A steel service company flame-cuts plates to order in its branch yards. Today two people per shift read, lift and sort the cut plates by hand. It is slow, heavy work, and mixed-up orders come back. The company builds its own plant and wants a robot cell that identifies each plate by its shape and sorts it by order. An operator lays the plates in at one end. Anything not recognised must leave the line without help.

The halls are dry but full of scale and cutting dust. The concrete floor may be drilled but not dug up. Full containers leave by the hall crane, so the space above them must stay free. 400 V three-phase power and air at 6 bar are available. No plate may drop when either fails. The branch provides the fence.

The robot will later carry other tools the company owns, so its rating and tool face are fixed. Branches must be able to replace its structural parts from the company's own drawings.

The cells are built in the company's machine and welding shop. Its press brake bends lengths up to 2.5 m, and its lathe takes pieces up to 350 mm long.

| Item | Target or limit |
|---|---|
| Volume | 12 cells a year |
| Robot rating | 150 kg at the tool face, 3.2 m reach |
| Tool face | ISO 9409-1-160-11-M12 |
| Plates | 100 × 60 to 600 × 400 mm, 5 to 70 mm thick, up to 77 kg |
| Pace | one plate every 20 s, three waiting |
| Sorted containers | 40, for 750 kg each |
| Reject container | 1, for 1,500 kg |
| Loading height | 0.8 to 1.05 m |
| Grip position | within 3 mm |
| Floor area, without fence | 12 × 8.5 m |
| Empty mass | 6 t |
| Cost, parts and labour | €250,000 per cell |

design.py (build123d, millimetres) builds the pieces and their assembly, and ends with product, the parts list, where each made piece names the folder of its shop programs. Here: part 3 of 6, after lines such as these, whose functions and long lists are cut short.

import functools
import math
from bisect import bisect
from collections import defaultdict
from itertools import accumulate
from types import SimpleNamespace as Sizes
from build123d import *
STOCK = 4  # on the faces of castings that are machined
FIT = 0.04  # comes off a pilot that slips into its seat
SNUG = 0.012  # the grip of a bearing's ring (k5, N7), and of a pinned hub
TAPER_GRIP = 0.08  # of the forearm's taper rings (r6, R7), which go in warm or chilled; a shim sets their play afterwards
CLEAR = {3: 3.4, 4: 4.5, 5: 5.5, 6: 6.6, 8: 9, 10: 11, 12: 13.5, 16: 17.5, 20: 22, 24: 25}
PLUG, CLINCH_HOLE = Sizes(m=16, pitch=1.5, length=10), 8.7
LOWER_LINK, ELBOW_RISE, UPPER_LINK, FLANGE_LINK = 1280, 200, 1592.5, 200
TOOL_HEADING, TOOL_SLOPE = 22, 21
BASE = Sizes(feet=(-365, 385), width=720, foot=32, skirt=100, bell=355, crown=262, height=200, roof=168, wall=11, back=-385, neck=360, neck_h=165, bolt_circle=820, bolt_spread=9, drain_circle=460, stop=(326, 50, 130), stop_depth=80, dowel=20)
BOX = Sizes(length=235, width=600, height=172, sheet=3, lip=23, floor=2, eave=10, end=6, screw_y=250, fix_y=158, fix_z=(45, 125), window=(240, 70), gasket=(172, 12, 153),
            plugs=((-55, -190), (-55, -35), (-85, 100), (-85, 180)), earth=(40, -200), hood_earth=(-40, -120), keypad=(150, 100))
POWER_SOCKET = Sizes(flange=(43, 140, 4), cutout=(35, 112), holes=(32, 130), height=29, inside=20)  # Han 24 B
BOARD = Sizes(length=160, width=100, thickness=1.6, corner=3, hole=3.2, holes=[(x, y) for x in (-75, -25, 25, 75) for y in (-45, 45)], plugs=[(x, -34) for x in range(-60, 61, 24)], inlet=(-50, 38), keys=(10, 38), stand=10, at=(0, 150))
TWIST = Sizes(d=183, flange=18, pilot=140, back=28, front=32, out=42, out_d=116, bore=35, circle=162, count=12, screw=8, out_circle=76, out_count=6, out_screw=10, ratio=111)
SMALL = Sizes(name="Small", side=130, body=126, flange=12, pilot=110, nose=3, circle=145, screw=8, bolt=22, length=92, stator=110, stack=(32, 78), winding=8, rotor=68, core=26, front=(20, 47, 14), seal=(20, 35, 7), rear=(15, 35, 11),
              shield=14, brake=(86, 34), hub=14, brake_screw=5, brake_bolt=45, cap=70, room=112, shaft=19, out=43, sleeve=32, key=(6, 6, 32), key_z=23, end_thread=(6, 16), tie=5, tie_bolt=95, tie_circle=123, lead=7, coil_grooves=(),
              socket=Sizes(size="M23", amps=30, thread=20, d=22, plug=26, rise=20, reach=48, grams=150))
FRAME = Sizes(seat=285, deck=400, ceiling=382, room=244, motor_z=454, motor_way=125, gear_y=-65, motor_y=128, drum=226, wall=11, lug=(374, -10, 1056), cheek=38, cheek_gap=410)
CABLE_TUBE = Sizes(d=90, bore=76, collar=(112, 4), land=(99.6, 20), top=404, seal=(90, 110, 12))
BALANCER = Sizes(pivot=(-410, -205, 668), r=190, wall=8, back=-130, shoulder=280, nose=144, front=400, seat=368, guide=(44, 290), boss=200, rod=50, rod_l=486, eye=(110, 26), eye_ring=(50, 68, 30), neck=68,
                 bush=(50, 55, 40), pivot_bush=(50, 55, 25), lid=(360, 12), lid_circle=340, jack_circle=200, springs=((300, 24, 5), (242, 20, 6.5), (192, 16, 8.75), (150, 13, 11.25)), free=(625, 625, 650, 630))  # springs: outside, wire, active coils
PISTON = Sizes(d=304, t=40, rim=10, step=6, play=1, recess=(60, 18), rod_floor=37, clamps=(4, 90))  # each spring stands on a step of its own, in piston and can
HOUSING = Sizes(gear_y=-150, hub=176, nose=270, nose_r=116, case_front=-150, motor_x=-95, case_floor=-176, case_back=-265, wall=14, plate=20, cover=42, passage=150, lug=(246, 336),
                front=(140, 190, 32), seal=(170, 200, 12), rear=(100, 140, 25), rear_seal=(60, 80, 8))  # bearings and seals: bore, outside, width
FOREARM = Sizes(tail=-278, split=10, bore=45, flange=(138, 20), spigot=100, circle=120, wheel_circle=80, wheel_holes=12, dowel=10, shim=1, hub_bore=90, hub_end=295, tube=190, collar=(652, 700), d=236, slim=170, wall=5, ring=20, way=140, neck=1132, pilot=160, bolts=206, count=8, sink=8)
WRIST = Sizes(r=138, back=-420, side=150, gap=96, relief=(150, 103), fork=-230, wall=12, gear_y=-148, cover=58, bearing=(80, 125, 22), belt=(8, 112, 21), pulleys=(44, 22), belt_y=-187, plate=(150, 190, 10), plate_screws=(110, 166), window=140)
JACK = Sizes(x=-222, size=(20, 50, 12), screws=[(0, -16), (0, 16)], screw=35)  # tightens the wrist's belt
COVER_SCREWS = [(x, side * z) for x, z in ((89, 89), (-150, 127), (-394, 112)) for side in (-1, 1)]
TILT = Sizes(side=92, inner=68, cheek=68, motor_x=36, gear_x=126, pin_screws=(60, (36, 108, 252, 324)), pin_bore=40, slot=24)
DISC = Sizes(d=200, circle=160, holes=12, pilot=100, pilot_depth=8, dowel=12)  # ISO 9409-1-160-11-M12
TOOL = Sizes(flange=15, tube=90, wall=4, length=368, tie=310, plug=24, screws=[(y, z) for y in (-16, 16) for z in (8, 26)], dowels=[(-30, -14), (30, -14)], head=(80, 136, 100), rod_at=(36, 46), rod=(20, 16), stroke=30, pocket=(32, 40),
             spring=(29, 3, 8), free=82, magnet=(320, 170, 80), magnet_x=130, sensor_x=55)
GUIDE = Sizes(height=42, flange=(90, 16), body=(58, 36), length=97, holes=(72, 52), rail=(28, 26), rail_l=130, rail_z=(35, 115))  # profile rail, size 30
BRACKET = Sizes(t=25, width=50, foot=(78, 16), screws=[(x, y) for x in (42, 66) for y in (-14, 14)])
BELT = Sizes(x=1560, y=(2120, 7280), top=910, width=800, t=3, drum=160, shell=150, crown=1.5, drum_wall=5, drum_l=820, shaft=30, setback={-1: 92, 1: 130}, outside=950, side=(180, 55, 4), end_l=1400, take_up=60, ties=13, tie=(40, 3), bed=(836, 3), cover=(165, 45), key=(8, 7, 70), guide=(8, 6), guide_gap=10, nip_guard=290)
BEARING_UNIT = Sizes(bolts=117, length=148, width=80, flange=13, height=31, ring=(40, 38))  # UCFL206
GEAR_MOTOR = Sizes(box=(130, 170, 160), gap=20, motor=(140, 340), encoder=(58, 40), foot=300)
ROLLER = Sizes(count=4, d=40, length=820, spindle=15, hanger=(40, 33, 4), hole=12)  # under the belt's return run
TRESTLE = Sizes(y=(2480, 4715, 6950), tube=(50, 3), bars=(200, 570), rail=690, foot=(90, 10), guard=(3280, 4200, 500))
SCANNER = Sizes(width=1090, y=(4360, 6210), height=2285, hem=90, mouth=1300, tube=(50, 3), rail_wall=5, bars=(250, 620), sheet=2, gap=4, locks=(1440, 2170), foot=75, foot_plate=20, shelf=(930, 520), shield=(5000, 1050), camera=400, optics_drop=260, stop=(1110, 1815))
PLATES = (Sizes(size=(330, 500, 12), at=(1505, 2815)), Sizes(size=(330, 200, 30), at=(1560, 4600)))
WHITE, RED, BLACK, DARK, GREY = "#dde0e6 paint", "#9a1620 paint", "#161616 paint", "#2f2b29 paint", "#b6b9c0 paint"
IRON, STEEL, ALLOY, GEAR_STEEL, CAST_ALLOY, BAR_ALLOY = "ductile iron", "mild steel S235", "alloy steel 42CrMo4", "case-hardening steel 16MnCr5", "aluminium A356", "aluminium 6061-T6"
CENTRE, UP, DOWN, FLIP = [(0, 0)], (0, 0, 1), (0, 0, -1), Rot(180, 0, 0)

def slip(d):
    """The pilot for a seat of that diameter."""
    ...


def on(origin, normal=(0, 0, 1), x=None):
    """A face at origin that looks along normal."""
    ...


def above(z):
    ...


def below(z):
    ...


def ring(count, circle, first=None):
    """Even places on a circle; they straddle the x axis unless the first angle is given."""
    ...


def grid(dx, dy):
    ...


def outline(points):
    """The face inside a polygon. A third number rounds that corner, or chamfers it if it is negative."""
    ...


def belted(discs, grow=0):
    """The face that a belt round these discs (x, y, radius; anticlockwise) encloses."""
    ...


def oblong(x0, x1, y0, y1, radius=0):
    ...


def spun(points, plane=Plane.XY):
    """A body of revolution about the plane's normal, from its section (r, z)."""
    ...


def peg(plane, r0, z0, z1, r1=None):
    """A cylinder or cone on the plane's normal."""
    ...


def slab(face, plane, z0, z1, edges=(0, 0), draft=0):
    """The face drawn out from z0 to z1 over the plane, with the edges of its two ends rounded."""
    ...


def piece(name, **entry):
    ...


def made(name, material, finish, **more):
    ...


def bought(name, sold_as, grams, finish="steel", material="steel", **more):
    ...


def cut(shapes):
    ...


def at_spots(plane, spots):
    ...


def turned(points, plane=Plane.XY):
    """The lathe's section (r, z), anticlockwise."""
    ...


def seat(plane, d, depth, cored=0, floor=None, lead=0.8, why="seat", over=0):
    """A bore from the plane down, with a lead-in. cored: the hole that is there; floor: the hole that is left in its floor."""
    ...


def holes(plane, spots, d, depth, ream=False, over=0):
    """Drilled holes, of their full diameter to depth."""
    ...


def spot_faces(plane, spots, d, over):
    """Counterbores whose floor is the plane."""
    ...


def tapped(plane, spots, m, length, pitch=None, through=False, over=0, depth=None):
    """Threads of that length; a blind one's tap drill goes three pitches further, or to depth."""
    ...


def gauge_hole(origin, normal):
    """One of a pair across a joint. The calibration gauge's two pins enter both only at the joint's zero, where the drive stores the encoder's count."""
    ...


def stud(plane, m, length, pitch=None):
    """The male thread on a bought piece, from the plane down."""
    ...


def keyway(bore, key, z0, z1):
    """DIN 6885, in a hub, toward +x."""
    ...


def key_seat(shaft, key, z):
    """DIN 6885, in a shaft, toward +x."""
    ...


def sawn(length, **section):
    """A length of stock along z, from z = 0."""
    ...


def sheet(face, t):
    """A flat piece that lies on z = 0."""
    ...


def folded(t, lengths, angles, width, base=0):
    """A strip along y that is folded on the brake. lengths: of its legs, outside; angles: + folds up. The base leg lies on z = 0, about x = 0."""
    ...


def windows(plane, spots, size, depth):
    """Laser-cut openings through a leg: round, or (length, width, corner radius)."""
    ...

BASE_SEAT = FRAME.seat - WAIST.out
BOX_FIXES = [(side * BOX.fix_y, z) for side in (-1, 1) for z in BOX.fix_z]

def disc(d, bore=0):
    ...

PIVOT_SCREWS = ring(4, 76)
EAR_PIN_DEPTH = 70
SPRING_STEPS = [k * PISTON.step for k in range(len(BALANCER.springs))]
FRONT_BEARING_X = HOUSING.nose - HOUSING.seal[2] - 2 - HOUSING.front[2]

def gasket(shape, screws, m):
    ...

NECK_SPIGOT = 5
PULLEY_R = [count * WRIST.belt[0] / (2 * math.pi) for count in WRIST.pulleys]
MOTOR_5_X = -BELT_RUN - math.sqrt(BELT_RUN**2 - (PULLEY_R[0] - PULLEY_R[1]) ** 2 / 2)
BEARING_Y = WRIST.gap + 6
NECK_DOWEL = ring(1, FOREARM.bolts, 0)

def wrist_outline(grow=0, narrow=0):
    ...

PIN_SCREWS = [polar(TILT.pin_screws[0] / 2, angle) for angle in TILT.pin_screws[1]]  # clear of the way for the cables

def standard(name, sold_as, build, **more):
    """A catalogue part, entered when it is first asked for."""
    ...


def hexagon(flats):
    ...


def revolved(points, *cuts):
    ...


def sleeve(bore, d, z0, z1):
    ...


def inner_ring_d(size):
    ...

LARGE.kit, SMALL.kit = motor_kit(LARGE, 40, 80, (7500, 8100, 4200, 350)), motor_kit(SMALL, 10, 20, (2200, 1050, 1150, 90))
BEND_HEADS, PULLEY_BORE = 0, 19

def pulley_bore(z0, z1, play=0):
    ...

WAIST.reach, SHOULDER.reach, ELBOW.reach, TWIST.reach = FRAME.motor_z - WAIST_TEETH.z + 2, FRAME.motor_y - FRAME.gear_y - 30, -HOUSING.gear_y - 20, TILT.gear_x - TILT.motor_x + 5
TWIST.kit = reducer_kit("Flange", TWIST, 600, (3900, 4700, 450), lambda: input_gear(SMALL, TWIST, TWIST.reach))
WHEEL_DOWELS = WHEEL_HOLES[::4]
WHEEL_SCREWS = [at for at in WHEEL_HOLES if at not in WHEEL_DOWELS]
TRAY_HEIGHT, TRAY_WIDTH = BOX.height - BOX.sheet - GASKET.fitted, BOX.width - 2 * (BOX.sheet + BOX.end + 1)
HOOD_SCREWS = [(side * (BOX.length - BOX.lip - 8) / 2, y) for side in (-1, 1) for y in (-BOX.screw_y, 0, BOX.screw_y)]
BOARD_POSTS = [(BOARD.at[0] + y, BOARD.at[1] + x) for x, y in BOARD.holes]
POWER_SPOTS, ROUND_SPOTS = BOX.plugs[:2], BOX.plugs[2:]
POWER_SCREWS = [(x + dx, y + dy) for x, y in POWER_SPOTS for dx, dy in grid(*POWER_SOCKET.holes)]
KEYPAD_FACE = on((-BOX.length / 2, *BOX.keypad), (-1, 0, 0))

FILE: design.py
@made("Connection tray", STEEL, WHITE)
def make_connection_tray():
    front = on((BOX.length / 2, 0, -BOX.floor), (1, 0, 0))
    with BuildPart() as part:
        folded(BOX.sheet, [BOX.lip, TRAY_HEIGHT, BOX.length, TRAY_HEIGHT, BOX.lip], [90] * 4, TRAY_WIDTH, base=2)
        windows(front, [(0, BASE.neck_h / 2)], (*BOX.window, 15), BOX.sheet)
        windows(front, BOX_FIXES, CLEAR[8], BOX.sheet)
        windows(above(BOX.sheet), POWER_SPOTS, (*POWER_SOCKET.cutout, 2), BOX.sheet)  # the cables from the controller end here
        windows(above(BOX.sheet), POWER_SCREWS, CLEAR[4], BOX.sheet)
        windows(above(BOX.sheet), ROUND_SPOTS, 25.4, BOX.sheet)
        holes(above(BOX.sheet), BOARD_POSTS, 4.2, BOX.sheet + 1)
        holes(above(TRAY_HEIGHT), HOOD_SCREWS, CLINCH_HOLE, BOX.sheet + 1)
        holes(above(BOX.sheet), [BOX.earth], CLINCH_HOLE, BOX.sheet + 1)
        windows(KEYPAD_FACE, CENTRE, (24, 5, 2), BOX.sheet)
    return part.part


@made("Tray end", STEEL, WHITE)
def make_tray_end():
    """y is up. Its top edge carries the hood's gasket."""
    half, r = BOX.length / 2, 2.25 * BOX.sheet
    with BuildPart() as part:
        sheet(oblong(-half, half, 0, TRAY_HEIGHT, r), BOX.end)
    return part.part


@made("Hood gasket", "rubber NBR", "black rubber")
def make_hood_gasket():
    x, y = BOX.length / 2 - 4, TRAY_WIDTH / 2 + BOX.end - 2.5
    return gasket(lambda grow: oblong(-x - grow, x + grow, -y - grow, y + grow, 3), HOOD_SCREWS, 6)


@made("Neck gasket", "rubber NBR", "black rubber")
def make_neck_gasket():
    """Between the tray and the base."""
    half, low, high = BOX.gasket
    return gasket(lambda grow: oblong(-half - grow, half + grow, low - grow, high + grow, 14 + grow), BOX_FIXES, 8)


@made("Connection hood", STEEL, WHITE)
def make_connection_hood():
    """Drawn on its back."""
    with BuildPart() as part:
        folded(BOX.sheet, [BOX.height, BOX.width, BOX.height], [90, 90], BOX.length + BOX.eave, base=1)
        windows(above(BOX.sheet), [(y, x + BOX.eave / 2) for x, y in HOOD_SCREWS], 7, BOX.sheet)
        holes(above(BOX.sheet), [BOX.hood_earth[::-1]], CLINCH_HOLE, BOX.sheet + 1)
    return part.part


@piece("Brake board", folder="brake_board", material="FR4", finish="green")
def make_brake_board():
    """Feeds each brake through a fuse, drops it fast, and frees it by hand."""
    with BuildPart() as part:
        with BuildSketch():
            RectangleRounded(BOARD.length, BOARD.width, BOARD.corner)
            with Locations(BOARD.holes):
                Circle(BOARD.hole / 2, mode=Mode.SUBTRACT)
        extrude(amount=BOARD.thickness)
    return part.part


@bought("Brake keypad", "sealed membrane keypad, self-adhesive, six keys and an enabling key, with keyed plug", 18, "#dde0e6 plastic", "PET")
def make_brake_keypad():
    """Frees one axis at a time."""
    with BuildPart() as part:
        add(slab(oblong(-85, 85, -16, 16, 4), Plane.XY, 0, 1.2))
        add([peg(at, 8, 1.2, 1.8, 7) for at in at_spots(Plane.XY, [(x, 0) for x in range(-69, 70, 23)])])
    return part.part


def standoff():
    return standard(f"Standoff M3x{BOARD.stand}", f"STANDOFF M3x{BOARD.stand}", lambda: sleeve(3, 4.2, 0, BOARD.stand))


def bulkhead(name, sold_as, grams):
    """A socket for a 25 mm hole and its nut; z = 0 is the wall's outside."""
    def socket():
        with BuildPart() as part:
            add(spun([(0, 0), (17, 0), (17, 4), (13, 4), (13, 22), (10.5, 22), (10.5, 8), (0, 8)]))
            stud(Plane.XY, 25, 20, 1.5)
        return part.part

    def lock_nut():
        with BuildPart() as part:
            extrude(hexagon(30), 5, dir=(0, 0, 1))
            tapped(above(5), CENTRE, 25, 5, pitch=1.5, through=True)
        return part.part

    return bought(name, sold_as, grams, "nickel", "brass")(socket), bought(name + " nut", sold_as, 12, "nickel", "brass")(lock_nut)


def power_socket():
    """z = 0 is the wall's outside; its flange carries a gasket."""
    p, (width, length, t) = POWER_SOCKET, POWER_SOCKET.flange
    with BuildPart() as part:
        add(slab(oblong(-width / 2, width / 2, -length / 2, length / 2, 4), Plane.XY, 0, t))
        add(slab(oblong(-width / 2, width / 2, -60, 60, 4), Plane.XY, 0, p.height))
        cut(slab(oblong(4 - width / 2, width / 2 - 4, -56, 56, 2), Plane.XY, 12, p.height))
        add(slab(oblong(1 - p.cutout[0] / 2, p.cutout[0] / 2 - 1, 2 - p.cutout[1] / 2, p.cutout[1] / 2 - 2, 2), Plane.XY, -p.inside, 0))
        cut([peg(at, CLEAR[4] / 2, 0, t) for at in at_spots(Plane.XY, grid(*p.holes))])
    return part.part


POWER_SOCKETS = [bought(name, f"coded bulkhead connector Han 24 B, IP65, with modules: {modules}", 520, "#8d9096 paint", "aluminium A380")(lambda: power_socket()) for name, modules in
                 (("Main power socket", "10 poles of 1000 V 70 A, earth, and 4 shielded pairs"), ("Wrist power socket", "12 poles of 830 V 40 A, earth, and 4 shielded pairs"))]
BULKHEADS = [bulkhead("Signal socket", "keyed bulkhead socket for signals and 24 V, 12 poles, 8 A, M25", 90), bulkhead("Air coupling", "twin bulkhead coupling for 6 mm air hose, 10 bar, M25", 80)]


@made("Stop pin", "structural steel S355", WHITE)
def make_stop_pin():
    """Takes the waist's peak torque at 330 MPa. In a crash at full speed it bends by 35 degrees at 67 kN, which takes up the arm's 4.6 kJ and spares the castings; it is then replaced."""
    _, d, height = BASE.stop
    with BuildPart() as part:
        turned([(0, -BASE.stop_depth), (d / 2 - FIT, -BASE.stop_depth, -1.5), (d / 2 - FIT, height, -3), (0, height)])
    return part.part


@made("Cable tube", STEEL, "steel")
def make_cable_tube():
    t, z0 = CABLE_TUBE, BASE.roof - STOCK
    (collar, collar_top), (land, land_top) = ((d / 2, BASE_SEAT + high) for d, high in (t.collar, t.land))
    with BuildPart() as part:
        turned([(t.bore / 2, z0, -2), (t.d / 2 - 0.1, z0, -1), (t.d / 2 - 0.1, BASE_SEAT), (collar, BASE_SEAT), (collar, collar_top), (land, collar_top), (land, land_top, -2), (t.d / 2, land_top), (t.d / 2, t.top, -2), (t.bore / 2, t.top, -2)])
    return part.part


@made("Balancer rod", "hardened shaft steel", "chrome")
def make_balancer_rod():
    with BuildPart() as part:
        sawn(BALANCER.rod_l, type="round", d=BALANCER.rod)
        tapped(below(0), CENTRE, 24, 46)
        tapped(above(BALANCER.rod_l), CENTRE, 24, 46)
    return part.part

def piston_steps():
    """From the rim inward: each step's height, and the diameter of the riser that centres its spring."""
    return [(PISTON.rim + rise, outside - 2 * (wire + PISTON.play)) for rise, (outside, wire, _) in zip(SPRING_STEPS, BALANCER.springs)]


@made("Balancer piston", "structural steel S355", "steel")
def make_balancer_piston():
    """z = 0 is its back."""
    with BuildPart() as part:
        sheet(disc(PISTON.d), PISTON.t)
        for z, riser in piston_steps():
            cut(sleeve(riser, PISTON.d + 2, z, PISTON.t))
        seat(below(0), *PISTON.recess, why="room for the bolt's head")
        seat(above(PISTON.t), BALANCER.rod + 0.2, PISTON.t - PISTON.rod_floor, why="seat of the rod")
        holes(above(PISTON.t), ring(*PISTON.clamps), CLEAR[6], PISTON.t + 1)  # tie it to the mill's table
        holes(above(PISTON.rod_floor), CENTRE, CLEAR[24], PISTON.rod_floor - PISTON.recess[1] + 1)
    return part.part


def coil(size, length):
    return sleeve(size[0] - 2 * size[1], size[0], 0, length)


@made("Outer spring", "spring steel", BLACK)
def make_outer_spring():
    return coil(BALANCER.springs[0], SPRING_LENGTH)


@made("Middle spring", "spring steel", BLACK)
def make_middle_spring():
    """Wound left-handed, as the core spring is, so that its coils can't catch in its neighbours'."""
    return coil(BALANCER.springs[1], SPRING_LENGTH)


@made("Inner spring", "spring steel", BLACK)
def make_inner_spring():
    return coil(BALANCER.springs[2], SPRING_LENGTH)


@made("Core spring", "spring steel", BLACK)
def make_core_spring():
    return coil(BALANCER.springs[3], SPRING_LENGTH)


@made("Balancer lid", STEEL, WHITE)
def make_balancer_lid():
    """To fit or take out the ear pin, two M16 jack screws in its threads push the piston forward until the pin is free."""
    with BuildPart() as part:
        sheet(disc(BALANCER.lid[0] - 1), BALANCER.lid[1])
        windows(Plane.XY.offset(BALANCER.lid[1]), [*ring(6, BALANCER.lid_circle), (0, 0)], CLEAR[8], BALANCER.lid[1])  # the middle one is a vent
        tapped(above(BALANCER.lid[1]), ring(2, BALANCER.jack_circle), 16, BALANCER.lid[1], through=True)
    return part.part


ROD_END = "rod end with spherical roller bearing, bore 50, stud M24, 150 kN"


@bought("Balancer eye", ROD_END, 1700, WHITE)
def make_balancer_eye():
    """Its bore runs along y."""
    (d, width), neck = BALANCER.eye, BALANCER.neck
    with BuildPart() as part:
        add(slab(disc(d), Plane.XZ, -width / 2, width / 2, (3, 3)))
        add(spun([(0, -neck), (22, -neck), (22, -60), (12, -48), (0, -48)]))
        stud(above(-neck), 24, 40)
        cut(peg(Plane.XZ, BALANCER.eye_ring[1] / 2 + 0.05, -width, width))
    return part.part


@bought("Balancer eye ring", ROD_END, 380, "ground steel")
def make_balancer_eye_ring():
    bore, d, width = BALANCER.eye_ring
    return sleeve(bore, d, 0, width)


@made("Ear pin", ALLOY, "steel")
def make_ear_pin():
    """z = 0 lies on the lower arm's boss."""
    (d, ring_d, width), end = BALANCER.eye_ring, 1 - EAR_PIN_DEPTH
    with BuildPart() as part:
        turned([(0, end), ((d - FIT) / 2, end, -1.5), ((d - FIT) / 2, width), (ring_d / 2 - 3, width), (ring_d / 2 - 3, width + 8, -1), (0, width + 8)])
        tapped(below(end), CENTRE, 12, 24)
    return part.part


PIVOT_FLANGE = 10


@made("Trunnion pin", ALLOY, WHITE)
def make_trunnion_pin():
    d, end = slip(BALANCER.pivot_bush[0]), BALANCER.boss - BALANCER.pivot_bush[2] - FRAME.cheek_gap / 2 - FRAME.cheek + 0.4
    with BuildPart() as part:
        turned([(0, end), (d / 2, end, -1.5), (d / 2, 0), (48, 0), (48, PIVOT_FLANGE, -1.5), (0, PIVOT_FLANGE)])
        holes(above(PIVOT_FLANGE), PIVOT_SCREWS, CLEAR[8], PIVOT_FLANGE + 1)
    return part.part


# Seats, pilots and joint faces are ground in line, and the holes drilled, after welding

FOREARM_BOLTS = ring(FOREARM.count, FOREARM.bolts)


@made("Spindle", ALLOY, "steel")
def make_spindle():
    f, journal, nose = FOREARM, (HOUSING.rear[0] + TAPER_GRIP) / 2, (HOUSING.rear_seal[0] - FIT) / 2
    flange, shoulder, seat_end = f.split - f.flange[1], HOUSING.case_floor + f.shim, HOUSING.case_floor + HOUSING.rear[2] + 2
    with BuildPart() as part:
        turned([(f.bore / 2, f.tail, -2), (nose, f.tail, -1.5), (nose, shoulder), (journal, shoulder, -1), (journal, seat_end), (journal + 0.5, seat_end + 2), (journal + 0.5, flange), (f.flange[0] / 2, flange, -1), (f.flange[0] / 2, f.split),
                (slip(f.spigot) / 2, f.split), (slip(f.spigot) / 2, f.split + 5, -1), (f.bore / 2, f.split + 5, -2)])
        holes(above(f.split), ring(f.count, f.circle), CLEAR[10], f.flange[1] + 1)
        tapped(below(shoulder), WHEEL_SCREWS, 10, 23)
        holes(below(shoulder), WHEEL_DOWELS, f.dowel, 20, ream=True)
    return part.part


@made("Forearm hub", "structural steel S355", WHITE)
def make_forearm_hub():
    f, (bore, _, width), land = FOREARM, HOUSING.front, HOUSING.seal[0] / 2
    shoulder, inside = FRONT_BEARING_X + width, f.tube / 2 - f.wall - 0.2
    with BuildPart() as part:
        turned([(f.hub_bore / 2, f.split + 6), (f.spigot / 2, f.split + 6), (f.spigot / 2, f.split, -1), (f.flange[0] / 2, f.split, -1), (f.flange[0] / 2, FRONT_BEARING_X - 4), ((bore + TAPER_GRIP) / 2, FRONT_BEARING_X - 1), ((bore + TAPER_GRIP) / 2, shoulder), (inner_ring_d(HOUSING.front) / 2 - 1, shoulder),
                (inner_ring_d(HOUSING.front) / 2 - 1, shoulder + 1.5), (land, shoulder + 1.5, -1), (land, HOUSING.nose + 3), (f.tube / 2, HOUSING.nose + 3, -1), (f.tube / 2, f.hub_end), (inside, f.hub_end), (inside, f.hub_end + f.sink, -1), (f.hub_bore / 2, f.hub_end + f.sink, -2)])
        tapped(below(f.split), ring(f.count, f.circle), 10, 23)
        gauge_hole((f.tube / 2, 0, HOUSING.nose + 12), (1, 0, 0))
    return part.part


def tube(d, wall, length):
    with BuildPart() as part:
        sawn(length, type="tube", d=d, wall=wall)
    return part.part


@made("Forearm tube", "structural steel S355", WHITE)
def make_forearm_tube():
    return tube(FOREARM.tube, FOREARM.wall, FOREARM.collar[0] - FOREARM.hub_end)


@made("Forearm collar", "structural steel S355", WHITE)
def make_forearm_collar():
    f, (z0, z1), inside = FOREARM, FOREARM.collar, FOREARM.tube / 2 - FOREARM.wall - 0.2
    with BuildPart() as part:
        turned([(f.way / 2, z1 - 10), (inside - 8, z1 - 24), (inside - 8, z0 - f.sink, -1), (inside, z0 - f.sink, -1), (inside, z0), (f.tube / 2, z0), (f.d / 2, z0 + 18), (f.d / 2, z1, -1), (slip(f.pilot) / 2, z1), (slip(f.pilot) / 2, z1 + NECK_SPIGOT, -1), (f.way / 2, z1 + NECK_SPIGOT, -1)])
        tapped(above(z1), FOREARM_BOLTS, 12, 23)
        holes(above(z1), NECK_DOWEL, f.dowel, 16, ream=True)
    return part.part


@made("Extender flange", "structural steel S355", WHITE)
def make_extender_flange():
    f, inside = FOREARM, FOREARM.slim / 2 - FOREARM.wall - 0.2
    with BuildPart() as part:
        turned([(f.way / 2, NECK_SPIGOT + 1), (f.pilot / 2, NECK_SPIGOT + 1), (f.pilot / 2, 0, -1), (f.d / 2, 0, -1), (f.d / 2, f.ring, -3), (inside, f.ring), (inside, f.ring + f.sink, -1), (f.way / 2, f.ring + f.sink, -1)])
        holes(above(f.ring), FOREARM_BOLTS, CLEAR[12], f.ring + 1)
        holes(above(f.ring), NECK_DOWEL, f.dowel + 0.03, f.ring + 1, ream=True)
    return part.part


@made("Extender tube", "structural steel S355", WHITE)
def make_extender_tube():
    return tube(FOREARM.slim, FOREARM.wall, FOREARM.neck - FOREARM.collar[1] - 2 * FOREARM.ring)


# ================================================================ small pieces of the wrist


@made("Wrist gasket", "rubber NBR", "black rubber")
def make_wrist_gasket():
    return gasket(wrist_outline, COVER_SCREWS, 6)


@made("Motor plate", STEEL, "zinc steel")
def make_motor_plate():
    """Slides on its slots to tighten the belt."""
    length, width, t = WRIST.plate
    with BuildPart() as part:
        sheet(oblong(-length / 2, length / 2, -width / 2, width / 2, 14), t)
        windows(above(t), CENTRE, SMALL.pilot + 0.4, t)
        windows(above(t), grid(*WRIST.plate_screws), (15, 9, 4.4), t)
        tapped(above(t), ring(4, SMALL.circle), SMALL.screw, t, through=True)
    return part.part


@made("Jack block", STEEL, "zinc steel")
def make_jack_block():
    """Its screw pushes the motor plate back."""
    length, width, t = JACK.size
    with BuildPart() as part:
        sheet(oblong(-length / 2, length / 2, -width / 2, width / 2, 3), t)
        holes(above(t), JACK.screws, CLEAR[6], t + 1)
        tapped(on((length / 2, 0, t / 2), (1, 0, 0)), CENTRE, 6, length, through=True)
    return part.part


BELT_LAND = 0.8  # 8M: from the pitch line to the pulley's tips


def pulley(stage, z):
    """Its teeth lie about z."""
    r, half, count = PULLEY_R[stage] - BELT_LAND, WRIST.belt[2] / 2 + 1, WRIST.pulleys[stage]
    grooves = [peg(at, 2.5, z - half, z + half) for at in at_spots(Plane.XY, ring(count, 2 * r - 2))]
    return revolved([(0, z - half - 1.5), (r + 3, z - half - 1.5), (r + 3, z - half), (r, z - half), (r, z + half), (r + 3, z + half), (r + 3, z + half + 1.5), (0, z + half + 1.5)], grooves)


PULLEY_GRUB, PULLEY_HUB = on((PULLEY_BORE / 2 + 10, 0, 0), (1, 0, 0)), 44
KEY_GRUB = on((SMALL.shaft / 2 + 0.4 * SMALL.key[1] + 10, 0, 15), (1, 0, 0))


@bought("Large pulley", "timing pulley 8M, 44 teeth, 21 mm belt, bore 19 with a flat and a tapped hole over it", 640, "aluminium", "aluminium 6061")
def make_large_pulley():
    with BuildPart() as part:
        add(pulley(0, 0))
        cut([pulley_bore(-20, 20), peg(PULLEY_GRUB, 3.3, 3, 45)])
        tapped(PULLEY_GRUB.offset(3), CENTRE, 6, 15, through=True)
    return part.part


@bought("Small pulley", "timing pulley 8M, 22 teeth, 21 mm belt, bore 19 with a keyway and a tapped hole over it", 560)
def make_small_pulley():
    with BuildPart() as part:
        add(pulley(1, -WRIST.belt_y - WRIST.side))
        add(peg(Plane.XY, PULLEY_HUB / 2, SMALL.nose + 3, 26))
        cut(peg(Plane.XY, SMALL.shaft / 2, 0, 60))
        keyway(SMALL.shaft, SMALL.key, 0, 60)
        tapped(KEY_GRUB, CENTRE, 6, 10, through=True, over=1)
    return part.part


def belt_loop(discs, t, width):
    with BuildPart() as part:
        add(slab(belted(discs, t), Plane.XY, -width / 2, width / 2))
        cut(slab(belted(discs), Plane.XY, -width, width))
    return part.part


@bought("Wrist belt", "timing belt 8M, polyurethane on carbon cord, 21 wide, endless, 896 long, 112 teeth, working pull 2400 N", 90, "black rubber", "rubber", flexible=True)
def make_wrist_belt():
    """The drive's peak pulls it with 820 N, and the brake with 710."""
    return belt_loop([(0, 0, PULLEY_R[0] - BELT_LAND), (MOTOR_5_X, 0, PULLEY_R[1] - BELT_LAND)], 2.5, WRIST.belt[2])  # teeth left off


PIN_LENGTH = BEARING_Y + WRIST.bearing[2] - TILT.side + 4 + 6


@made("Hollow pin", ALLOY, "steel")
def make_hollow_pin():
    r, bore = WRIST.bearing[0] / 2, TILT.pin_bore / 2
    with BuildPart() as part:
        turned([(bore, 0, -2), (r - FIT / 2, 0, -1), (r - FIT / 2, 8), (r + SNUG / 2, 10), (r + SNUG / 2, PIN_LENGTH - 6), (r + 6, PIN_LENGTH - 6), (r + 6, PIN_LENGTH, -1), (bore, PIN_LENGTH, -2)])
        holes(above(PIN_LENGTH), PIN_SCREWS, CLEAR[8], PIN_LENGTH + 1)
    return part.part


DISC_BACK = TILT.gear_x + TWIST.out - FLANGE_LINK
DISC_HEADS, DISC_HOLES = -19, ring(DISC.holes, DISC.circle, 0)
DISC_DOWEL, DISC_SCREWS = DISC_HOLES[:1], DISC_HOLES[1:]


@made("Turning disc", "steel C45", "steel")
def make_turning_disc():
    """z = 0 is the tool's face, ISO 9409-1-160-11-M12."""
    spots = ring(TWIST.out_count, TWIST.out_circle)
    with BuildPart() as part:
        turned([(16, DISC_BACK), (TWIST.out_d / 2, DISC_BACK), (TWIST.out_d / 2, DISC_BACK - 4, -0.8), (DISC.d / 2, DISC_BACK - 4, -1), (DISC.d / 2, 0, -1), (DISC.pilot / 2, 0, -0.8), (DISC.pilot / 2, -DISC.pilot_depth),
                (DISC.pilot / 2 - 3, -DISC.pilot_depth), (DISC.pilot / 2 - 3, DISC_HEADS), (16, DISC_HEADS)])
        holes(above(DISC_HEADS), spots, CLEAR[10], DISC_HEADS - DISC_BACK + 1)
        tapped(Plane.XY, DISC_SCREWS, 12, 22)
        holes(Plane.XY, DISC_DOWEL, DISC.dowel, 16, ream=True)
        gauge_hole((0, DISC.d / 2, DISC_BACK / 2), (0, 1, 0))
    return part.part


# ================================================================ magnet gripper

TUBE_SPIGOT = TOOL.tube / 2 - TOOL.wall - 0.2
HEAD_BACK = Plane(Rot(0, TOOL_SLOPE, 0) * Plane.YZ.location)
HEAD_GRIP = 22
ROD_SPOTS = [(TOOL.rod_at[0], side * TOOL.rod_at[1]) for side in (-1, 1)]
HEAD_FRONT, BRACKET_X = on((TOOL.head[0], 0, 0), (1, 0, 0)), TOOL.head[0] + GUIDE.height
MAGNET_TOP = -TOOL.head[2] / 2 - TOOL.stroke
RAIL_SCREWS = [(0, z) for z in GUIDE.rail_z]


@made("Tool flange", STEEL, BLACK)
def make_tool_flange():
    with BuildPart() as part:
        turned([(20, -6, -1), (slip(DISC.pilot) / 2, -6, -1), (slip(DISC.pilot) / 2, 0), (DISC.d / 2, 0, -0.5), (DISC.d / 2, TOOL.flange, -2), (TUBE_SPIGOT, TOOL.flange), (TUBE_SPIGOT, TOOL.flange + 6, -1), (20, TOOL.flange + 6, -1)])
        holes(above(TOOL.flange), DISC_SCREWS, CLEAR[12], TOOL.flange + 1)
        holes(above(TOOL.flange), DISC_DOWEL, DISC.dowel + 0.03, TOOL.flange + 1, ream=True)
    return part.part


@made("Tool tube", STEEL, BLACK)
def make_tool_tube():
    return tube(TOOL.tube, TOOL.wall, TOOL.length)


@made("Tool plug", STEEL, BLACK)
def make_tool_plug():
    with BuildPart() as part:
        turned([(0, -6), (TUBE_SPIGOT, -6, -1), (TUBE_SPIGOT, 0), (TOOL.tube / 2, 0), (TOOL.tube / 2, TOOL.plug, -1), (0, TOOL.plug)])
        tapped(above(TOOL.plug), TOOL.screws, 8, 15)
        holes(above(TOOL.plug), TOOL.dowels, 8, 13, ream=True)
    return part.part


def head_outline():
    (length, _, height), lean = TOOL.head, TOOL.head[2] / 2 * math.tan(math.radians(TOOL_SLOPE))
    return outline([(-lean, -height / 2), (length, -height / 2), (length, height / 2), (lean, height / 2)])


@made("Tool head", BAR_ALLOY, "grey anodised aluminium")
def make_tool_head():
    _, width, height = TOOL.head
    with BuildPart() as part:
        extrude(Plane.XZ * head_outline(), width / 2, both=True)
        spot_faces(HEAD_BACK.offset(HEAD_GRIP), TOOL.screws, 15, 66)
        holes(HEAD_BACK.offset(HEAD_GRIP), TOOL.screws, CLEAR[8], HEAD_GRIP + 1)
        holes(on(HEAD_BACK.origin, -HEAD_BACK.z_dir, (0, -1, 0)), TOOL.dowels, 8.03, 14, ream=True)
        tapped(HEAD_FRONT, grid(*GUIDE.holes), 8, 21)
        holes(above(height / 2), ROD_SPOTS, CLEAR[TOOL.rod[0]], height - TOOL.pocket[1] + 1)
        spot_faces(below(TOOL.pocket[1] - height / 2), ROD_SPOTS, *TOOL.pocket)
        tapped(above(height / 2), [(TOOL.sensor_x, 0)], 12, 30, pitch=1)
        holes(above(height / 2 - 30), [(TOOL.sensor_x, 0)], 11, height - 29)
    return part.part


LINEAR_GUIDE = "ball guide, size 30: flange carriage with light preload, 500 N m, on 130 mm of rail that is tapped from below"


def rail_section(play=0):
    """y runs from the head's face toward the bracket."""
    (half, top), waist = (GUIDE.rail[0] / 2 + play, GUIDE.height - GUIDE.rail[1] - play), GUIDE.rail[0] / 2 - 4 + play
    side = [(half, top), (half, top + 7 + 2 * play), (waist, top + 10 + 2 * play), (waist, top + 15), (half, top + 18), (half, GUIDE.height)]
    return outline([*side, *((-x, y) for x, y in reversed(side))])


ALONG_RAIL = on((0, 0, 0), (0, -1, 0))


@bought("Slide carriage", LINEAR_GUIDE, 1090, "ground steel")
def make_slide_carriage():
    """z = 0 lies on the head, and y is up. It rolls wherever the magnet touches first."""
    with BuildPart() as part:
        for (width, height), length in ((GUIDE.flange, GUIDE.holes[1] + 18), (GUIDE.body, GUIDE.length)):
            add(slab(oblong(-width / 2, width / 2, -length / 2, length / 2), Plane.XY, 0, height))
        cut(slab(rail_section(0.03), ALONG_RAIL, -GUIDE.length, GUIDE.length))
        cut([peg(at, CLEAR[8] / 2, 0, GUIDE.flange[1]) for at in at_spots(Plane.XY, grid(*GUIDE.holes))])
    return part.part


@bought("Slide rail", LINEAR_GUIDE, 590, "ground steel")
def make_slide_rail():
    """y = 0 is the magnet's top."""
    with BuildPart() as part:
        add(slab(rail_section(), ALONG_RAIL, -0.5, -0.5 - GUIDE.rail_l))
        tapped(above(GUIDE.height), RAIL_SCREWS, 8, 17)
    return part.part


@made("Slide bracket", BAR_ALLOY, "grey anodised aluminium")
def make_slide_bracket():
    """Stands on the magnet, and carries the rail on x = 0."""
    length, t = BRACKET.foot
    with BuildPart() as part:
        extrude(Plane.XZ * outline([(0, 0), (length, 0), (length, t), (BRACKET.t, t), (BRACKET.t, GUIDE.rail_l), (0, GUIDE.rail_l)]), BRACKET.width / 2, both=True)
        holes(on((BRACKET.t, 0, 0), (1, 0, 0)), RAIL_SCREWS, CLEAR[8], BRACKET.t + 1)
        holes(above(t), BRACKET.screws, CLEAR[10], t + 1)
    return part.part


ROD_LENGTH = TOOL.head[2] + TOOL.stroke


@bought("Slide rod", f"shoulder screw 20 x {ROD_LENGTH}, M16, ISO 7379, 12.9", 430, "ground steel")
def make_slide_rod():
    """The magnet hangs on its head; its shank runs clear, and holds a spring."""
    d, m = TOOL.rod
    with BuildPart() as part:
        add(spun([(0, 0), (d / 2, 0), (d / 2, ROD_LENGTH), (15, ROD_LENGTH), (15, ROD_LENGTH + 14, -1.5), (0, ROD_LENGTH + 14)]))
        cut(slab(hexagon(10), above(ROD_LENGTH), 6, 14))
        stud(Plane.XY, m, 22)
    return part.part


@made("Slide spring", "spring steel", "steel")
def make_slide_spring():
    return coil(TOOL.spring, TOOL.stroke + TOOL.pocket[1])


MAGNET_PORTS = [(TOOL.magnet_x - TOOL.magnet[0] / 2 - 30, side * 25, -TOOL.magnet[2] / 2) for side in (-1, 1)]


@bought("Magnet", "permanent lifting magnet, switched by a double-acting air actuator, 6 bar, breakaway 9 kN, stays on without air", 24000, "#8d9096 paint")
def make_magnet():
    """Its top is z = 0. It holds the heaviest plate, 77 kg, sideways with 2 kN; at full reach an emergency stop asks 0.44 if the drives slow the arm, and 1.7 on the brakes alone."""
    (length, width, height), x = TOOL.magnet, TOOL.magnet_x
    with BuildPart() as part:
        add(slab(oblong(x - length / 2, x + length / 2, -width / 2, width / 2, 10), Plane.XY, 0, -height, (6, 0)))
        cut(slab(oblong(x - length, x + length, -22, 22), Plane.XY, -height, 8 - height))  # between the pole shoes
        add(slab(oblong(-45, 45, -62, -14, 10), Plane.YZ, x - length / 2 - 18, x))  # actuator
        add([peg(on(port, (1, 0, 0)), 6, 0, 14) for port in MAGNET_PORTS])
        tapped(Plane.XY, ROD_SPOTS, TOOL.rod[1], 26)
        tapped(Plane.XY, [(BRACKET_X + x, y) for x, y in BRACKET.screws], 10, 22)
    return part.part


@bought("Contact sensor", "photoelectric proximity switch M12 x 1, long barrel, 24 V, background suppression set to 26 mm", 45, "nickel", "brass")
def make_contact_sensor():
    """Sees the magnet after 8 mm of its stroke, which leaves 22 for the arm to stop in."""
    with BuildPart() as part:
        add(spun([(0, 4 - TOOL.head[2]), (5, 4 - TOOL.head[2]), (5, 0), (8, 0), (8, 5), (4, 7), (4, 14), (0, 14)]))
        stud(Plane.XY, 12, 26, 1)
    return part.part


# ================================================================ conveyor

SIDE_H, SIDE_LIP, SIDE_T = BELT.side
DRUM_Z = BELT.top - BELT.t - BELT.drum / 2
INSIDE = BELT.outside - 2 * SIDE_T
MIDDLE_L = BELT.y[1] - BELT.y[0] - 2 * BELT.end_l
DRUM_Y = (BELT.y[0] + BELT.setback[-1], BELT.y[1] - BELT.setback[1])
SHAFT_Y = {end: BELT.end_l / 2 - setback for end, setback in BELT.setback.items()}  # in an end section
COVER_HOLES = [(z, BELT.end_l / 2 - 18) for z in (-50, 50)]
BED_L, BED_Y = (DRUM_Y[1] - DRUM_Y[0]) / 2 - BELT.drum / 2, sum(DRUM_Y) / 2
BELT_EARTH = (-60, SHAFT_Y[-1] - 470)
LEG_L = DRUM_Z - SIDE_H / 2 - TRESTLE.foot[1]
LEG_X = BELT.outside / 2 - TRESTLE.tube[0] / 2 - 4
DRIVE_OUT = SIDE_T + GEAR_MOTOR.gap + GEAR_MOTOR.box[0]


def box_tube(size, length, *, wide=None):
    sawn(length, type="box", w=size[0], h=wide or size[0], wall=size[1], r=2 * size[1])


def plain_tube(size, length):
    with BuildPart() as part:
        box_tube(size, length)
    return part.part


def plate(length, width, t, radius=0):
    with BuildPart() as part:
        sheet(oblong(-length / 2, length / 2, -width / 2, width / 2, radius), t)
    return part.part


def side_channel(length):
    folded(SIDE_T, [SIDE_LIP, SIDE_H, SIDE_LIP], [90, 90], length, base=1)


def end_side(end, drive=False):
    """The idler's bearings slide on two slots; the drive shaft goes in by a notch."""
    web, y = above(SIDE_T), SHAFT_Y[end]
    with BuildPart() as part:
        side_channel(BELT.end_l)
        windows(web, [(side * BEARING_UNIT.bolts / 2, y) for side in (-1, 1)], (CLEAR[12], CLEAR[12] + BELT.take_up, 6.5) if end > 0 else CLEAR[12], SIDE_T)
        if drive:
            windows(web, [(0, y + 80)], (BELT.shaft + 6, 200, 17), SIDE_T)
            windows(web, [(0, y - GEAR_MOTOR.foot)], CLEAR[10], SIDE_T)
        if spots := COVER_HOLES * (end > 0) + [BELT_EARTH] * drive:  # only the infeed end has a cover
            holes(web, spots, CLINCH_HOLE, SIDE_T + 1)
    return part.part


@made("Drive side", STEEL, RED)
def make_drive_side():
    return end_side(-1, drive=True)


@made("End side", STEEL, RED)
def make_end_side():
    return end_side(-1)


@made("Take up side", STEEL, RED)
def make_take_up_side():
    return end_side(1)


@made("Middle side", STEEL, RED)
def make_middle_side():
    with BuildPart() as part:  # each side is three lengths that fit the brake
        side_channel(MIDDLE_L)
    return part.part


END_GAP = 6


@made("End cover", STEEL, RED)
def make_end_cover():
    (height, lap), wide = BELT.cover, BELT.outside + 2 * SIDE_T
    with BuildPart() as part:
        folded(SIDE_T, [lap + 8, wide, lap + 8], [90, 90], height, base=1)
        for side in (-1, 1):
            windows(on((side * wide / 2, 0, SIDE_T + END_GAP + 18), (side, 0, 0)), [(z + (SIDE_H - height) / 2, 0) for z, _ in COVER_HOLES], 7, SIDE_T)
    return part.part


@made("Nip guard", STEEL, BLACK)
def make_nip_guard():
    """Under the idler, where the belt runs onto it beside the operator."""
    return plate(BELT.outside - 24, BELT.nip_guard, 2)


@made("Bed tie", STEEL, BLACK)
def make_bed_tie():
    return plain_tube(BELT.tie, INSIDE)


@made("Slider bed", STEEL, BLACK)
def make_slider_bed():
    return plate(BELT.bed[0], BED_L, BELT.bed[1])


@made("Belt guide", STEEL, BLACK)
def make_belt_guide():
    """Stands clear of the belt, and only catches it if it runs off."""
    with BuildPart() as part:
        sawn(2 * BED_L, type="rect", w=BELT.guide[0], h=BELT.guide[1])
    return part.part


@made("Trestle leg", STEEL, BLACK)
def make_trestle_leg():
    return plain_tube(TRESTLE.tube, LEG_L)


@made("Trestle bar", STEEL, BLACK)
def make_trestle_bar():
    return plain_tube(TRESTLE.tube, 2 * LEG_X - TRESTLE.tube[0])


@made("Trestle rail", STEEL, BLACK)
def make_trestle_rail():
    return plain_tube(TRESTLE.tube, TRESTLE.y[1] - TRESTLE.y[0] - TRESTLE.tube[0])


@made("Trestle foot", STEEL, BLACK)
def make_trestle_foot():
    size, t = TRESTLE.foot
    with BuildPart() as part:
        sheet(oblong(-size / 2 + 10, size / 2 + 24, -size / 2 + 10, size / 2 - 10, 8), t)
        windows(above(t), [(size / 2 + 4, 0)], CLEAR[12], t)  # for a floor anchor
    return part.part


@made("Belt guard", STEEL, BLACK)
def make_belt_guard():
    y0, y1, z0 = TRESTLE.guard
    return plate(y1 - y0, TRESTLE.rail + 10 - z0, 2, 8)


@made("Drum shell", STEEL, "steel")
def make_drum_shell():
    return tube(BELT.shell, BELT.drum_wall, BELT.drum_l)


@bought("Drum lagging", "rubber drum lagging 5 mm, 60 Shore A, crowned, for a drum of 150 x 820, cold bonded", 2100, "black rubber", "rubber")
def make_drum_lagging():
    """Grips the belt, and its crown keeps it in the middle."""
    r, length = BELT.drum / 2, BELT.drum_l
    return revolved([(BELT.shell / 2, 0), (r - BELT.crown, 0), (r, length / 4), (r, 3 * length / 4), (r - BELT.crown, length), (BELT.shell / 2, length)])


HANGER_X = BELT.outside / 2 - SIDE_LIP - ROLLER.hanger[2]
RETURN_ROLLER = f"conveyor roller {ROLLER.d} x {ROLLER.length}, sealed ball bearings, spindle {ROLLER.spindle} x {2 * HANGER_X} tapped M8"


@bought("Return roller", RETURN_ROLLER, 1300, "zinc steel")
def make_return_roller():
    r, half, bore = ROLLER.d / 2, ROLLER.length / 2, ROLLER.spindle / 2 + 0.05
    return revolved([(bore, -half), (r, -half, -1), (r, half, -1), (bore, half), (bore, half - 15), (r - 1.5, half - 15), (r - 1.5, 15 - half), (bore, 15 - half)])


@bought("Return roller spindle", RETURN_ROLLER, 1150)
def make_return_roller_spindle():
    with BuildPart() as part:
        add(peg(Plane.XY, ROLLER.spindle / 2, -HANGER_X, HANGER_X))
        for end in (above(HANGER_X), below(-HANGER_X)):
            tapped(end, CENTRE, 8, 15)
    return part.part


@made("Roller hanger", STEEL, RED)
def make_roller_hanger():
    """y is up."""
    width, height, t = ROLLER.hanger
    with BuildPart() as part:
        sheet(outline([(-width / 2, -ROLLER.hole, 8), (width / 2, -ROLLER.hole, 8), (width / 2, height - ROLLER.hole), (-width / 2, height - ROLLER.hole)]), t)
        windows(above(t), CENTRE, CLEAR[8], t)
    return part.part


@made("Drum disc", STEEL, "steel")
def make_drum_disc():
    with BuildPart() as part:
        sheet(disc(BELT.shell - 2 * BELT.drum_wall - 0.4, BELT.shaft + 0.4), 10)
        windows(above(10), [(45, 0)], 10, 10)  # vent
    return part.part


SHAFT_L = INSIDE - 4
KEY_Z = SHAFT_L + 2 + DRIVE_OUT - GEAR_MOTOR.box[0] / 2


@made("Drive shaft", "structural steel S355", "steel")
def make_drive_shaft():
    with BuildPart() as part:
        sawn(SHAFT_L + 2 + DRIVE_OUT, type="round", d=BELT.shaft)
        key_seat(BELT.shaft, BELT.key, KEY_Z)
    return part.part


@made("Idler shaft", "structural steel S355", "steel")
def make_idler_shaft():
    with BuildPart() as part:
        sawn(SHAFT_L, type="round", d=BELT.shaft)
    return part.part


RING_GRUB, HOLLOW_GRUB = on((0, BEARING_UNIT.ring[0] / 2, BEARING_UNIT.height + 4.5), (0, 1, 0)), on((0, -25, GEAR_MOTOR.gap / 2 + 1), (0, -1, 0))
FLANGE_UNIT = "flanged bearing unit UCFL206, shaft 30, bolts 117 apart, with grub screws"


@bought("Drum bearing housing", FLANGE_UNIT, 760, "green paint", "cast iron")
def make_drum_bearing_housing():
    u = BEARING_UNIT
    with BuildPart() as part:
        for side in (-1, 1):
            add(slab(belted([(0, 0, u.width / 2), (side * u.bolts / 2, 0, (u.length - u.bolts) / 2)]), Plane.XY, 0, u.flange))
        add(spun([(0, 0), (u.width / 2 - 1, 0), (u.width / 2 - 3, u.height, 3), (0, u.height)]))
        cut([peg(Plane.XY, u.ring[0] / 2 + 0.05, 0, u.height), *(peg(on((side * u.bolts / 2, 0, 0)), 7, 0, u.flange) for side in (-1, 1))])
    return part.part


@bought("Drum bearing ring", FLANGE_UNIT, 160)
def make_drum_bearing_ring():
    with BuildPart() as part:
        add(sleeve(BELT.shaft, BEARING_UNIT.ring[0], 2, 2 + BEARING_UNIT.ring[1]))
        tapped(RING_GRUB, CENTRE, 6, 5, through=True, over=1)
    return part.part


LUG = Sizes(width=40, height=24, t=15, screw_z=10, gap=35, screw=90, block=(150, 40, 15))  # the take-up, outside the infeed end


@made("Take up block", STEEL, RED)
def make_take_up_block():
    length, width, t = LUG.block
    with BuildPart() as part:
        sheet(oblong(-length / 2, length / 2, -width / 2, width / 2, 6), t)
        holes(above(t), [(side * BEARING_UNIT.bolts / 2, 0) for side in (-1, 1)], CLEAR[12], t + 1)
    return part.part


@made("Take up lug", STEEL, RED)
def make_take_up_lug():
    with BuildPart() as part:
        sheet(oblong(-LUG.width / 2, LUG.width / 2, 0, LUG.height), LUG.t)
        tapped(above(LUG.t), [(0, LUG.screw_z)], 10, LUG.t, through=True)
    return part.part


@bought("Conveyor belt", "conveyor belt, cut-resistant polyurethane on two plies, 800 x 3, spliced endless", 29000, "#3a3c42 rubber", "rubber", flexible=True)
def make_conveyor_belt():
    return belt_loop([(y, 0, BELT.drum / 2) for y in DRUM_Y], BELT.t, BELT.width)


BELT_DRIVE = "worm gear motor 400 V 0.75 kW, 30 rpm, 160 N m, hollow shaft 30, with torque arm and 24 V encoder, 1024 pulses"
TERMINAL_BOX = (125, 310, GEAR_MOTOR.gap + GEAR_MOTOR.box[0] / 2 + 10)
BELT_MOTOR_AXIS = on((20, GEAR_MOTOR.box[1] / 2, TERMINAL_BOX[2]), (0, 1, 0))


@bought("Belt motor", BELT_DRIVE, 21000, "#3b3b3d paint", "aluminium A380")
def make_belt_motor():
    """z = 0 lies on the conveyor's side, x points up and y along the belt."""
    (wide, long, high), gap, (d, length) = GEAR_MOTOR.box, GEAR_MOTOR.gap, GEAR_MOTOR.motor
    with BuildPart() as part:
        add(slab(oblong(-high / 2 + 10, high / 2 + 10, -long / 2 - 40, long / 2, 18), Plane.XY, gap, gap + wide, (6, 6)))
        add(spun([(0, 0), (d / 2 - 14, 0), (d / 2 - 14, 30), (d / 2, 30), (d / 2, 42), (d / 2 - 5, 42), (d / 2 - 5, length - 90), (d / 2, length - 90), (d / 2, length, 16), (0, length)], BELT_MOTOR_AXIS))
        add(peg(BELT_MOTOR_AXIS, GEAR_MOTOR.encoder[0] / 2, length, length + GEAR_MOTOR.encoder[1]))  # encoder
        add(slab(oblong(-36, 36, -42, 42, 8), on(TERMINAL_BOX, (1, 0, 0)), -50, 40, (0, 5)))
        add(peg(on((0, GEAR_MOTOR.foot, 0)), 18, 0, 40))  # torque arm
        cut(peg(Plane.XY, 25.05, 0, gap + wide))
        tapped(below(0), [(0, -GEAR_MOTOR.foot)], 10, 20)
    return part.part


@bought("Belt motor shaft", BELT_DRIVE, 1300)
def make_belt_motor_shaft():
    z0, z1 = 4, GEAR_MOTOR.gap + GEAR_MOTOR.box[0]
    with BuildPart() as part:
        add(sleeve(BELT.shaft + 0.02, 50, z0, z1))
        keyway(BELT.shaft, BELT.key, z0, z1)
        tapped(HOLLOW_GRUB, CENTRE, 6, 10, through=True)
    return part.part


@bought("Large plate", "flame-cut steel plate, 330 x 500 x 12, the work", 15500, "#8b8e98 steel", prop=True)
def make_large_plate():
    return plate(*PLATES[0].size, 4)


@bought("Small plate", "flame-cut steel plate, 330 x 200 x 30, the work", 15500, "#8b8e98 steel", prop=True)
def make_small_plate():
    return plate(*PLATES[1].size, 15)


# ================================================================ scanner housing

TUBE = SCANNER.tube[0]
FRAME_W, FRAME_L = SCANNER.width - 2 * SCANNER.sheet, SCANNER.y[1] - SCANNER.y[0] - 2 * SCANNER.sheet
FRAME_TOP, SCANNER_Y = SCANNER.height - SCANNER.sheet, sum(SCANNER.y) / 2
RAIL_Z = (SCANNER.hem + TUBE / 2, SCANNER.mouth + TUBE / 2, FRAME_TOP - TUBE / 2)
DOOR_W = (SCANNER.y[1] - SCANNER.y[0] - SCANNER.gap) / 2
DOOR_Y, DOOR_SCREW, PANEL_SCREW = (DOOR_W + SCANNER.gap) / 2, 370, 400
LOCK_X = DOOR_W / 2 - 130
STOP_SCREWS = [(SCANNER.stop[0] + 10 - BELT.x, SCANNER.stop[1] + side * 80) for side in (-1, 1)]
CAMERA_LEAN = math.degrees(math.atan2(SCANNER.camera, FRAME_TOP - TUBE - SCANNER.optics_drop - BELT.top - 35))  # it looks at the laser's line on a plate of middling thickness
OPTICS = [(-SCANNER.camera, -SCANNER.optics_drop, CAMERA_LEAN), (0, -SCANNER.optics_drop, 0)]  # camera and laser on their plate: along the belt, down, and lean
RAIL = (TUBE, SCANNER.rail_wall)  # thick enough for M5


@made("Scanner post", STEEL, BLACK)
def make_scanner_post():
    low = SCANNER.foot + SCANNER.foot_plate
    with BuildPart() as part:
        box_tube(SCANNER.tube, FRAME_TOP - low)
        holes(on((0, TUBE / 2, 0), (0, 1, 0)), [(0, low - z) for z in SCANNER.bars], CLEAR[10], TUBE + 1)
    return part.part

@made("Post plate", STEEL, BLACK)
def make_post_plate():
    with BuildPart() as part:
        sheet(oblong(-TUBE / 2, TUBE / 2, -TUBE / 2, TUBE / 2, 6), SCANNER.foot_plate)
        tapped(above(SCANNER.foot_plate), CENTRE, 16, SCANNER.foot_plate, through=True)
    return part.part


@bought("Levelling foot", "levelling foot M16 x 100, fixed base 80, 1500 kg", 520, "zinc steel")
def make_levelling_foot():
    with BuildPart() as part:
        add(spun([(0, 0), (40, 0), (40, 8), (14, 20), (14, 30), (0, 30)]))
        stud(below(30), 16, 90)
    return part.part


@made("Side rail", STEEL, BLACK)
def make_side_rail():
    length = FRAME_L - 2 * TUBE
    with BuildPart() as part:
        box_tube(RAIL, length)
        tapped(on((TUBE / 2, 0, length / 2), (1, 0, 0)), [(0, a * DOOR_Y + b * DOOR_SCREW) for a, b in grid(2, 2)], 5, RAIL[1], through=True)
    return part.part


@made("Cross rail", STEEL, BLACK)
def make_cross_rail():
    length = FRAME_W - 2 * TUBE
    with BuildPart() as part:
        box_tube(RAIL, length)
        tapped(on((TUBE / 2, 0, length / 2), (1, 0, 0)), [(0, side * PANEL_SCREW) for side in (-1, 1)], 5, RAIL[1], through=True)
        holes(on((0, TUBE / 2, length / 2), (0, 1, 0)), CENTRE, CLEAR[12], TUBE + 1)
    return part.part


@made("Cross bar", STEEL, BLACK)
def make_cross_bar():
    return plain_tube(SCANNER.tube, FRAME_W - 2 * TUBE)


@made("Tie bar", STEEL, BLACK)
def make_tie_bar():
    """Bolted behind the posts, under the conveyor, so that the housing lifts off again."""
    with BuildPart() as part:
        box_tube(SCANNER.tube, FRAME_W - 4)
        holes(on((0, TUBE / 2, FRAME_W / 2 - 2), (0, 1, 0)), [(0, side * (FRAME_W - TUBE) / 2) for side in (-1, 1)], CLEAR[10], TUBE + 1)
    return part.part


def door(locks):
    with BuildPart() as part:
        sheet(oblong(-DOOR_W / 2, DOOR_W / 2, SCANNER.hem, FRAME_TOP), SCANNER.sheet)
        windows(above(SCANNER.sheet), [(side * DOOR_SCREW, z) for side in (-1, 1) for z in RAIL_Z], 6.5, SCANNER.sheet)
        if locks:
            windows(above(SCANNER.sheet), [(-LOCK_X, z) for z in SCANNER.locks], 25.4, SCANNER.sheet)
    return part.part


@made("Side panel", STEEL, RED)
def make_side_panel():
    return door(False)


@made("Service panel", STEEL, RED)
def make_service_panel():
    return door(True)


def end_panel(stop):
    with BuildPart() as part:
        sheet(oblong(-FRAME_W / 2, FRAME_W / 2, SCANNER.mouth, FRAME_TOP), SCANNER.sheet)
        windows(above(SCANNER.sheet), [(side * PANEL_SCREW, z) for side in (-1, 1) for z in RAIL_Z[1:]], 6.5, SCANNER.sheet)
        if stop:
            windows(above(SCANNER.sheet), [(-x, z) for x, z in STOP_SCREWS], CLEAR[6], SCANNER.sheet)
            windows(above(SCANNER.sheet), [(-STOP_SCREWS[0][0], SCANNER.stop[1])], 16, SCANNER.sheet)
    return part.part


@made("Front panel", STEEL, RED)
def make_front_panel():
    return end_panel(False)


@made("Infeed panel", STEEL, RED)
def make_infeed_panel():
    return end_panel(True)


@made("Infeed shelf", STEEL, RED)
def make_infeed_shelf():
    width, depth = SCANNER.shelf
    with BuildPart() as part:
        folded(SCANNER.sheet, [16, width, 16], [90, 90], depth, base=1)
    return part.part


@made("Roof", STEEL, RED)
def make_roof():
    half = (SCANNER.y[1] - SCANNER.y[0]) / 2
    with BuildPart() as part:
        sheet(oblong(-SCANNER.width / 2, SCANNER.width / 2, -half, half), SCANNER.sheet)
        windows(above(SCANNER.sheet), [(0, (FRAME_L - TUBE) / 2)], CLEAR[12], SCANNER.sheet)
    return part.part


@made("Side liner", STEEL, BLACK)
def make_side_liner():
    return plate(FRAME_L - TUBE, RAIL_Z[1] - SCANNER.bars[1] - TUBE, SCANNER.sheet)


@made("Light shield", STEEL, BLACK)
def make_light_shield():
    """Its edge stands 140 over the belt, twice the thickest plate."""
    return plate(FRAME_W - 2 * TUBE - 2 * SCANNER.sheet, SCANNER.mouth - SCANNER.shield[1], SCANNER.sheet)


def optic_place(optic):
    return Pos(*optic[:2], 0) * Rot(0, 0, optic[2])


OPTIC_SCREWS = [(0, -25), (0, 25)]


@made("Optics plate", STEEL, BLACK)
def make_optics_plate():
    with BuildPart() as part:
        back, low = -SCANNER.camera - 60, -SCANNER.optics_drop - 40
        sheet(outline([(-25, 0), (back, low + 80, 20), (back, low, 20), (60, low, 20), (60, -60, 20), (25, 0)]), 6)
        for optic in OPTICS:
            windows(Plane(optic_place(optic)).offset(6), OPTIC_SCREWS, CLEAR[6], 6)
    return part.part


def optic(lens):
    """Screwed on z = 0; it looks along -y."""
    with BuildPart() as part:
        add(slab(oblong(-24, 24, -45, 45, 4), Plane.XY, 0, -48))
        add(peg(on((0, -45, -24), (0, -1, 0)), lens[0] / 2, 0, lens[1]))
        tapped(Plane.XY, OPTIC_SCREWS, 6, 12)
    return part.part


@bought("Camera", "profile camera 2048 x 1088 with lens and red filter, 24 V 8 W, Ethernet", 520, "black plastic", "aluminium 6061")
def make_camera():
    return optic((42, 50))


@bought("Line laser", "line laser 660 nm, 30 mW, class 2M, 45 degree fan, 24 V 3 W", 310, "aluminium", "aluminium 6061")
def make_line_laser():
    return optic((20, 25))


@bought("Stop station", "emergency stop station, two normally closed contacts, 24 V, with start button", 900, RED, "PC")
def make_stop_station():
    with BuildPart() as part:
        add(slab(oblong(-50, 50, -130, 130, 8), Plane.XY, 0, 80, (0, 5)))
        add(spun([(0, 80), (12, 80), (12, 95), (20, 97), (20, 110, 6), (0, 110)], on((0, 50, 0))))
        add(peg(on((0, -50, 0)), 14, 80, 90))
        tapped(below(0), [(0, -80), (0, 80)], 6, 12)
    return part.part


@bought("Roof eye", "lifting eye bolt M12 x 66, eye 60, 340 kg", 220, "zinc steel")
def make_roof_eye():
    with BuildPart() as part:
        add(peg(Plane.XY, 15, 0, 8))
        add(Solid.make_torus(24, 6, on((0, 0, 33), (0, 1, 0))))
        stud(Plane.XY, 12, 66)
    return part.part


@bought("Cable clip", "self-adhesive clip for three 6 mm cables", 5, "black plastic", "PA6")
def make_cable_clip():
    """The cables run along y."""
    with BuildPart() as part:
        add(slab(oblong(-14, 14, -12, 12, 2), Plane.XY, 0, 10))
        cut(slab(oblong(-9.5, 9.5, -13, 13), Plane.XY, 2, 8))
    return part.part


# The service panel is screwed on like the others, and the tongues of its locks are left off
PANEL_LOCK = bulkhead("Panel lock", "quarter-turn panel lock for a square key, M25", 85)
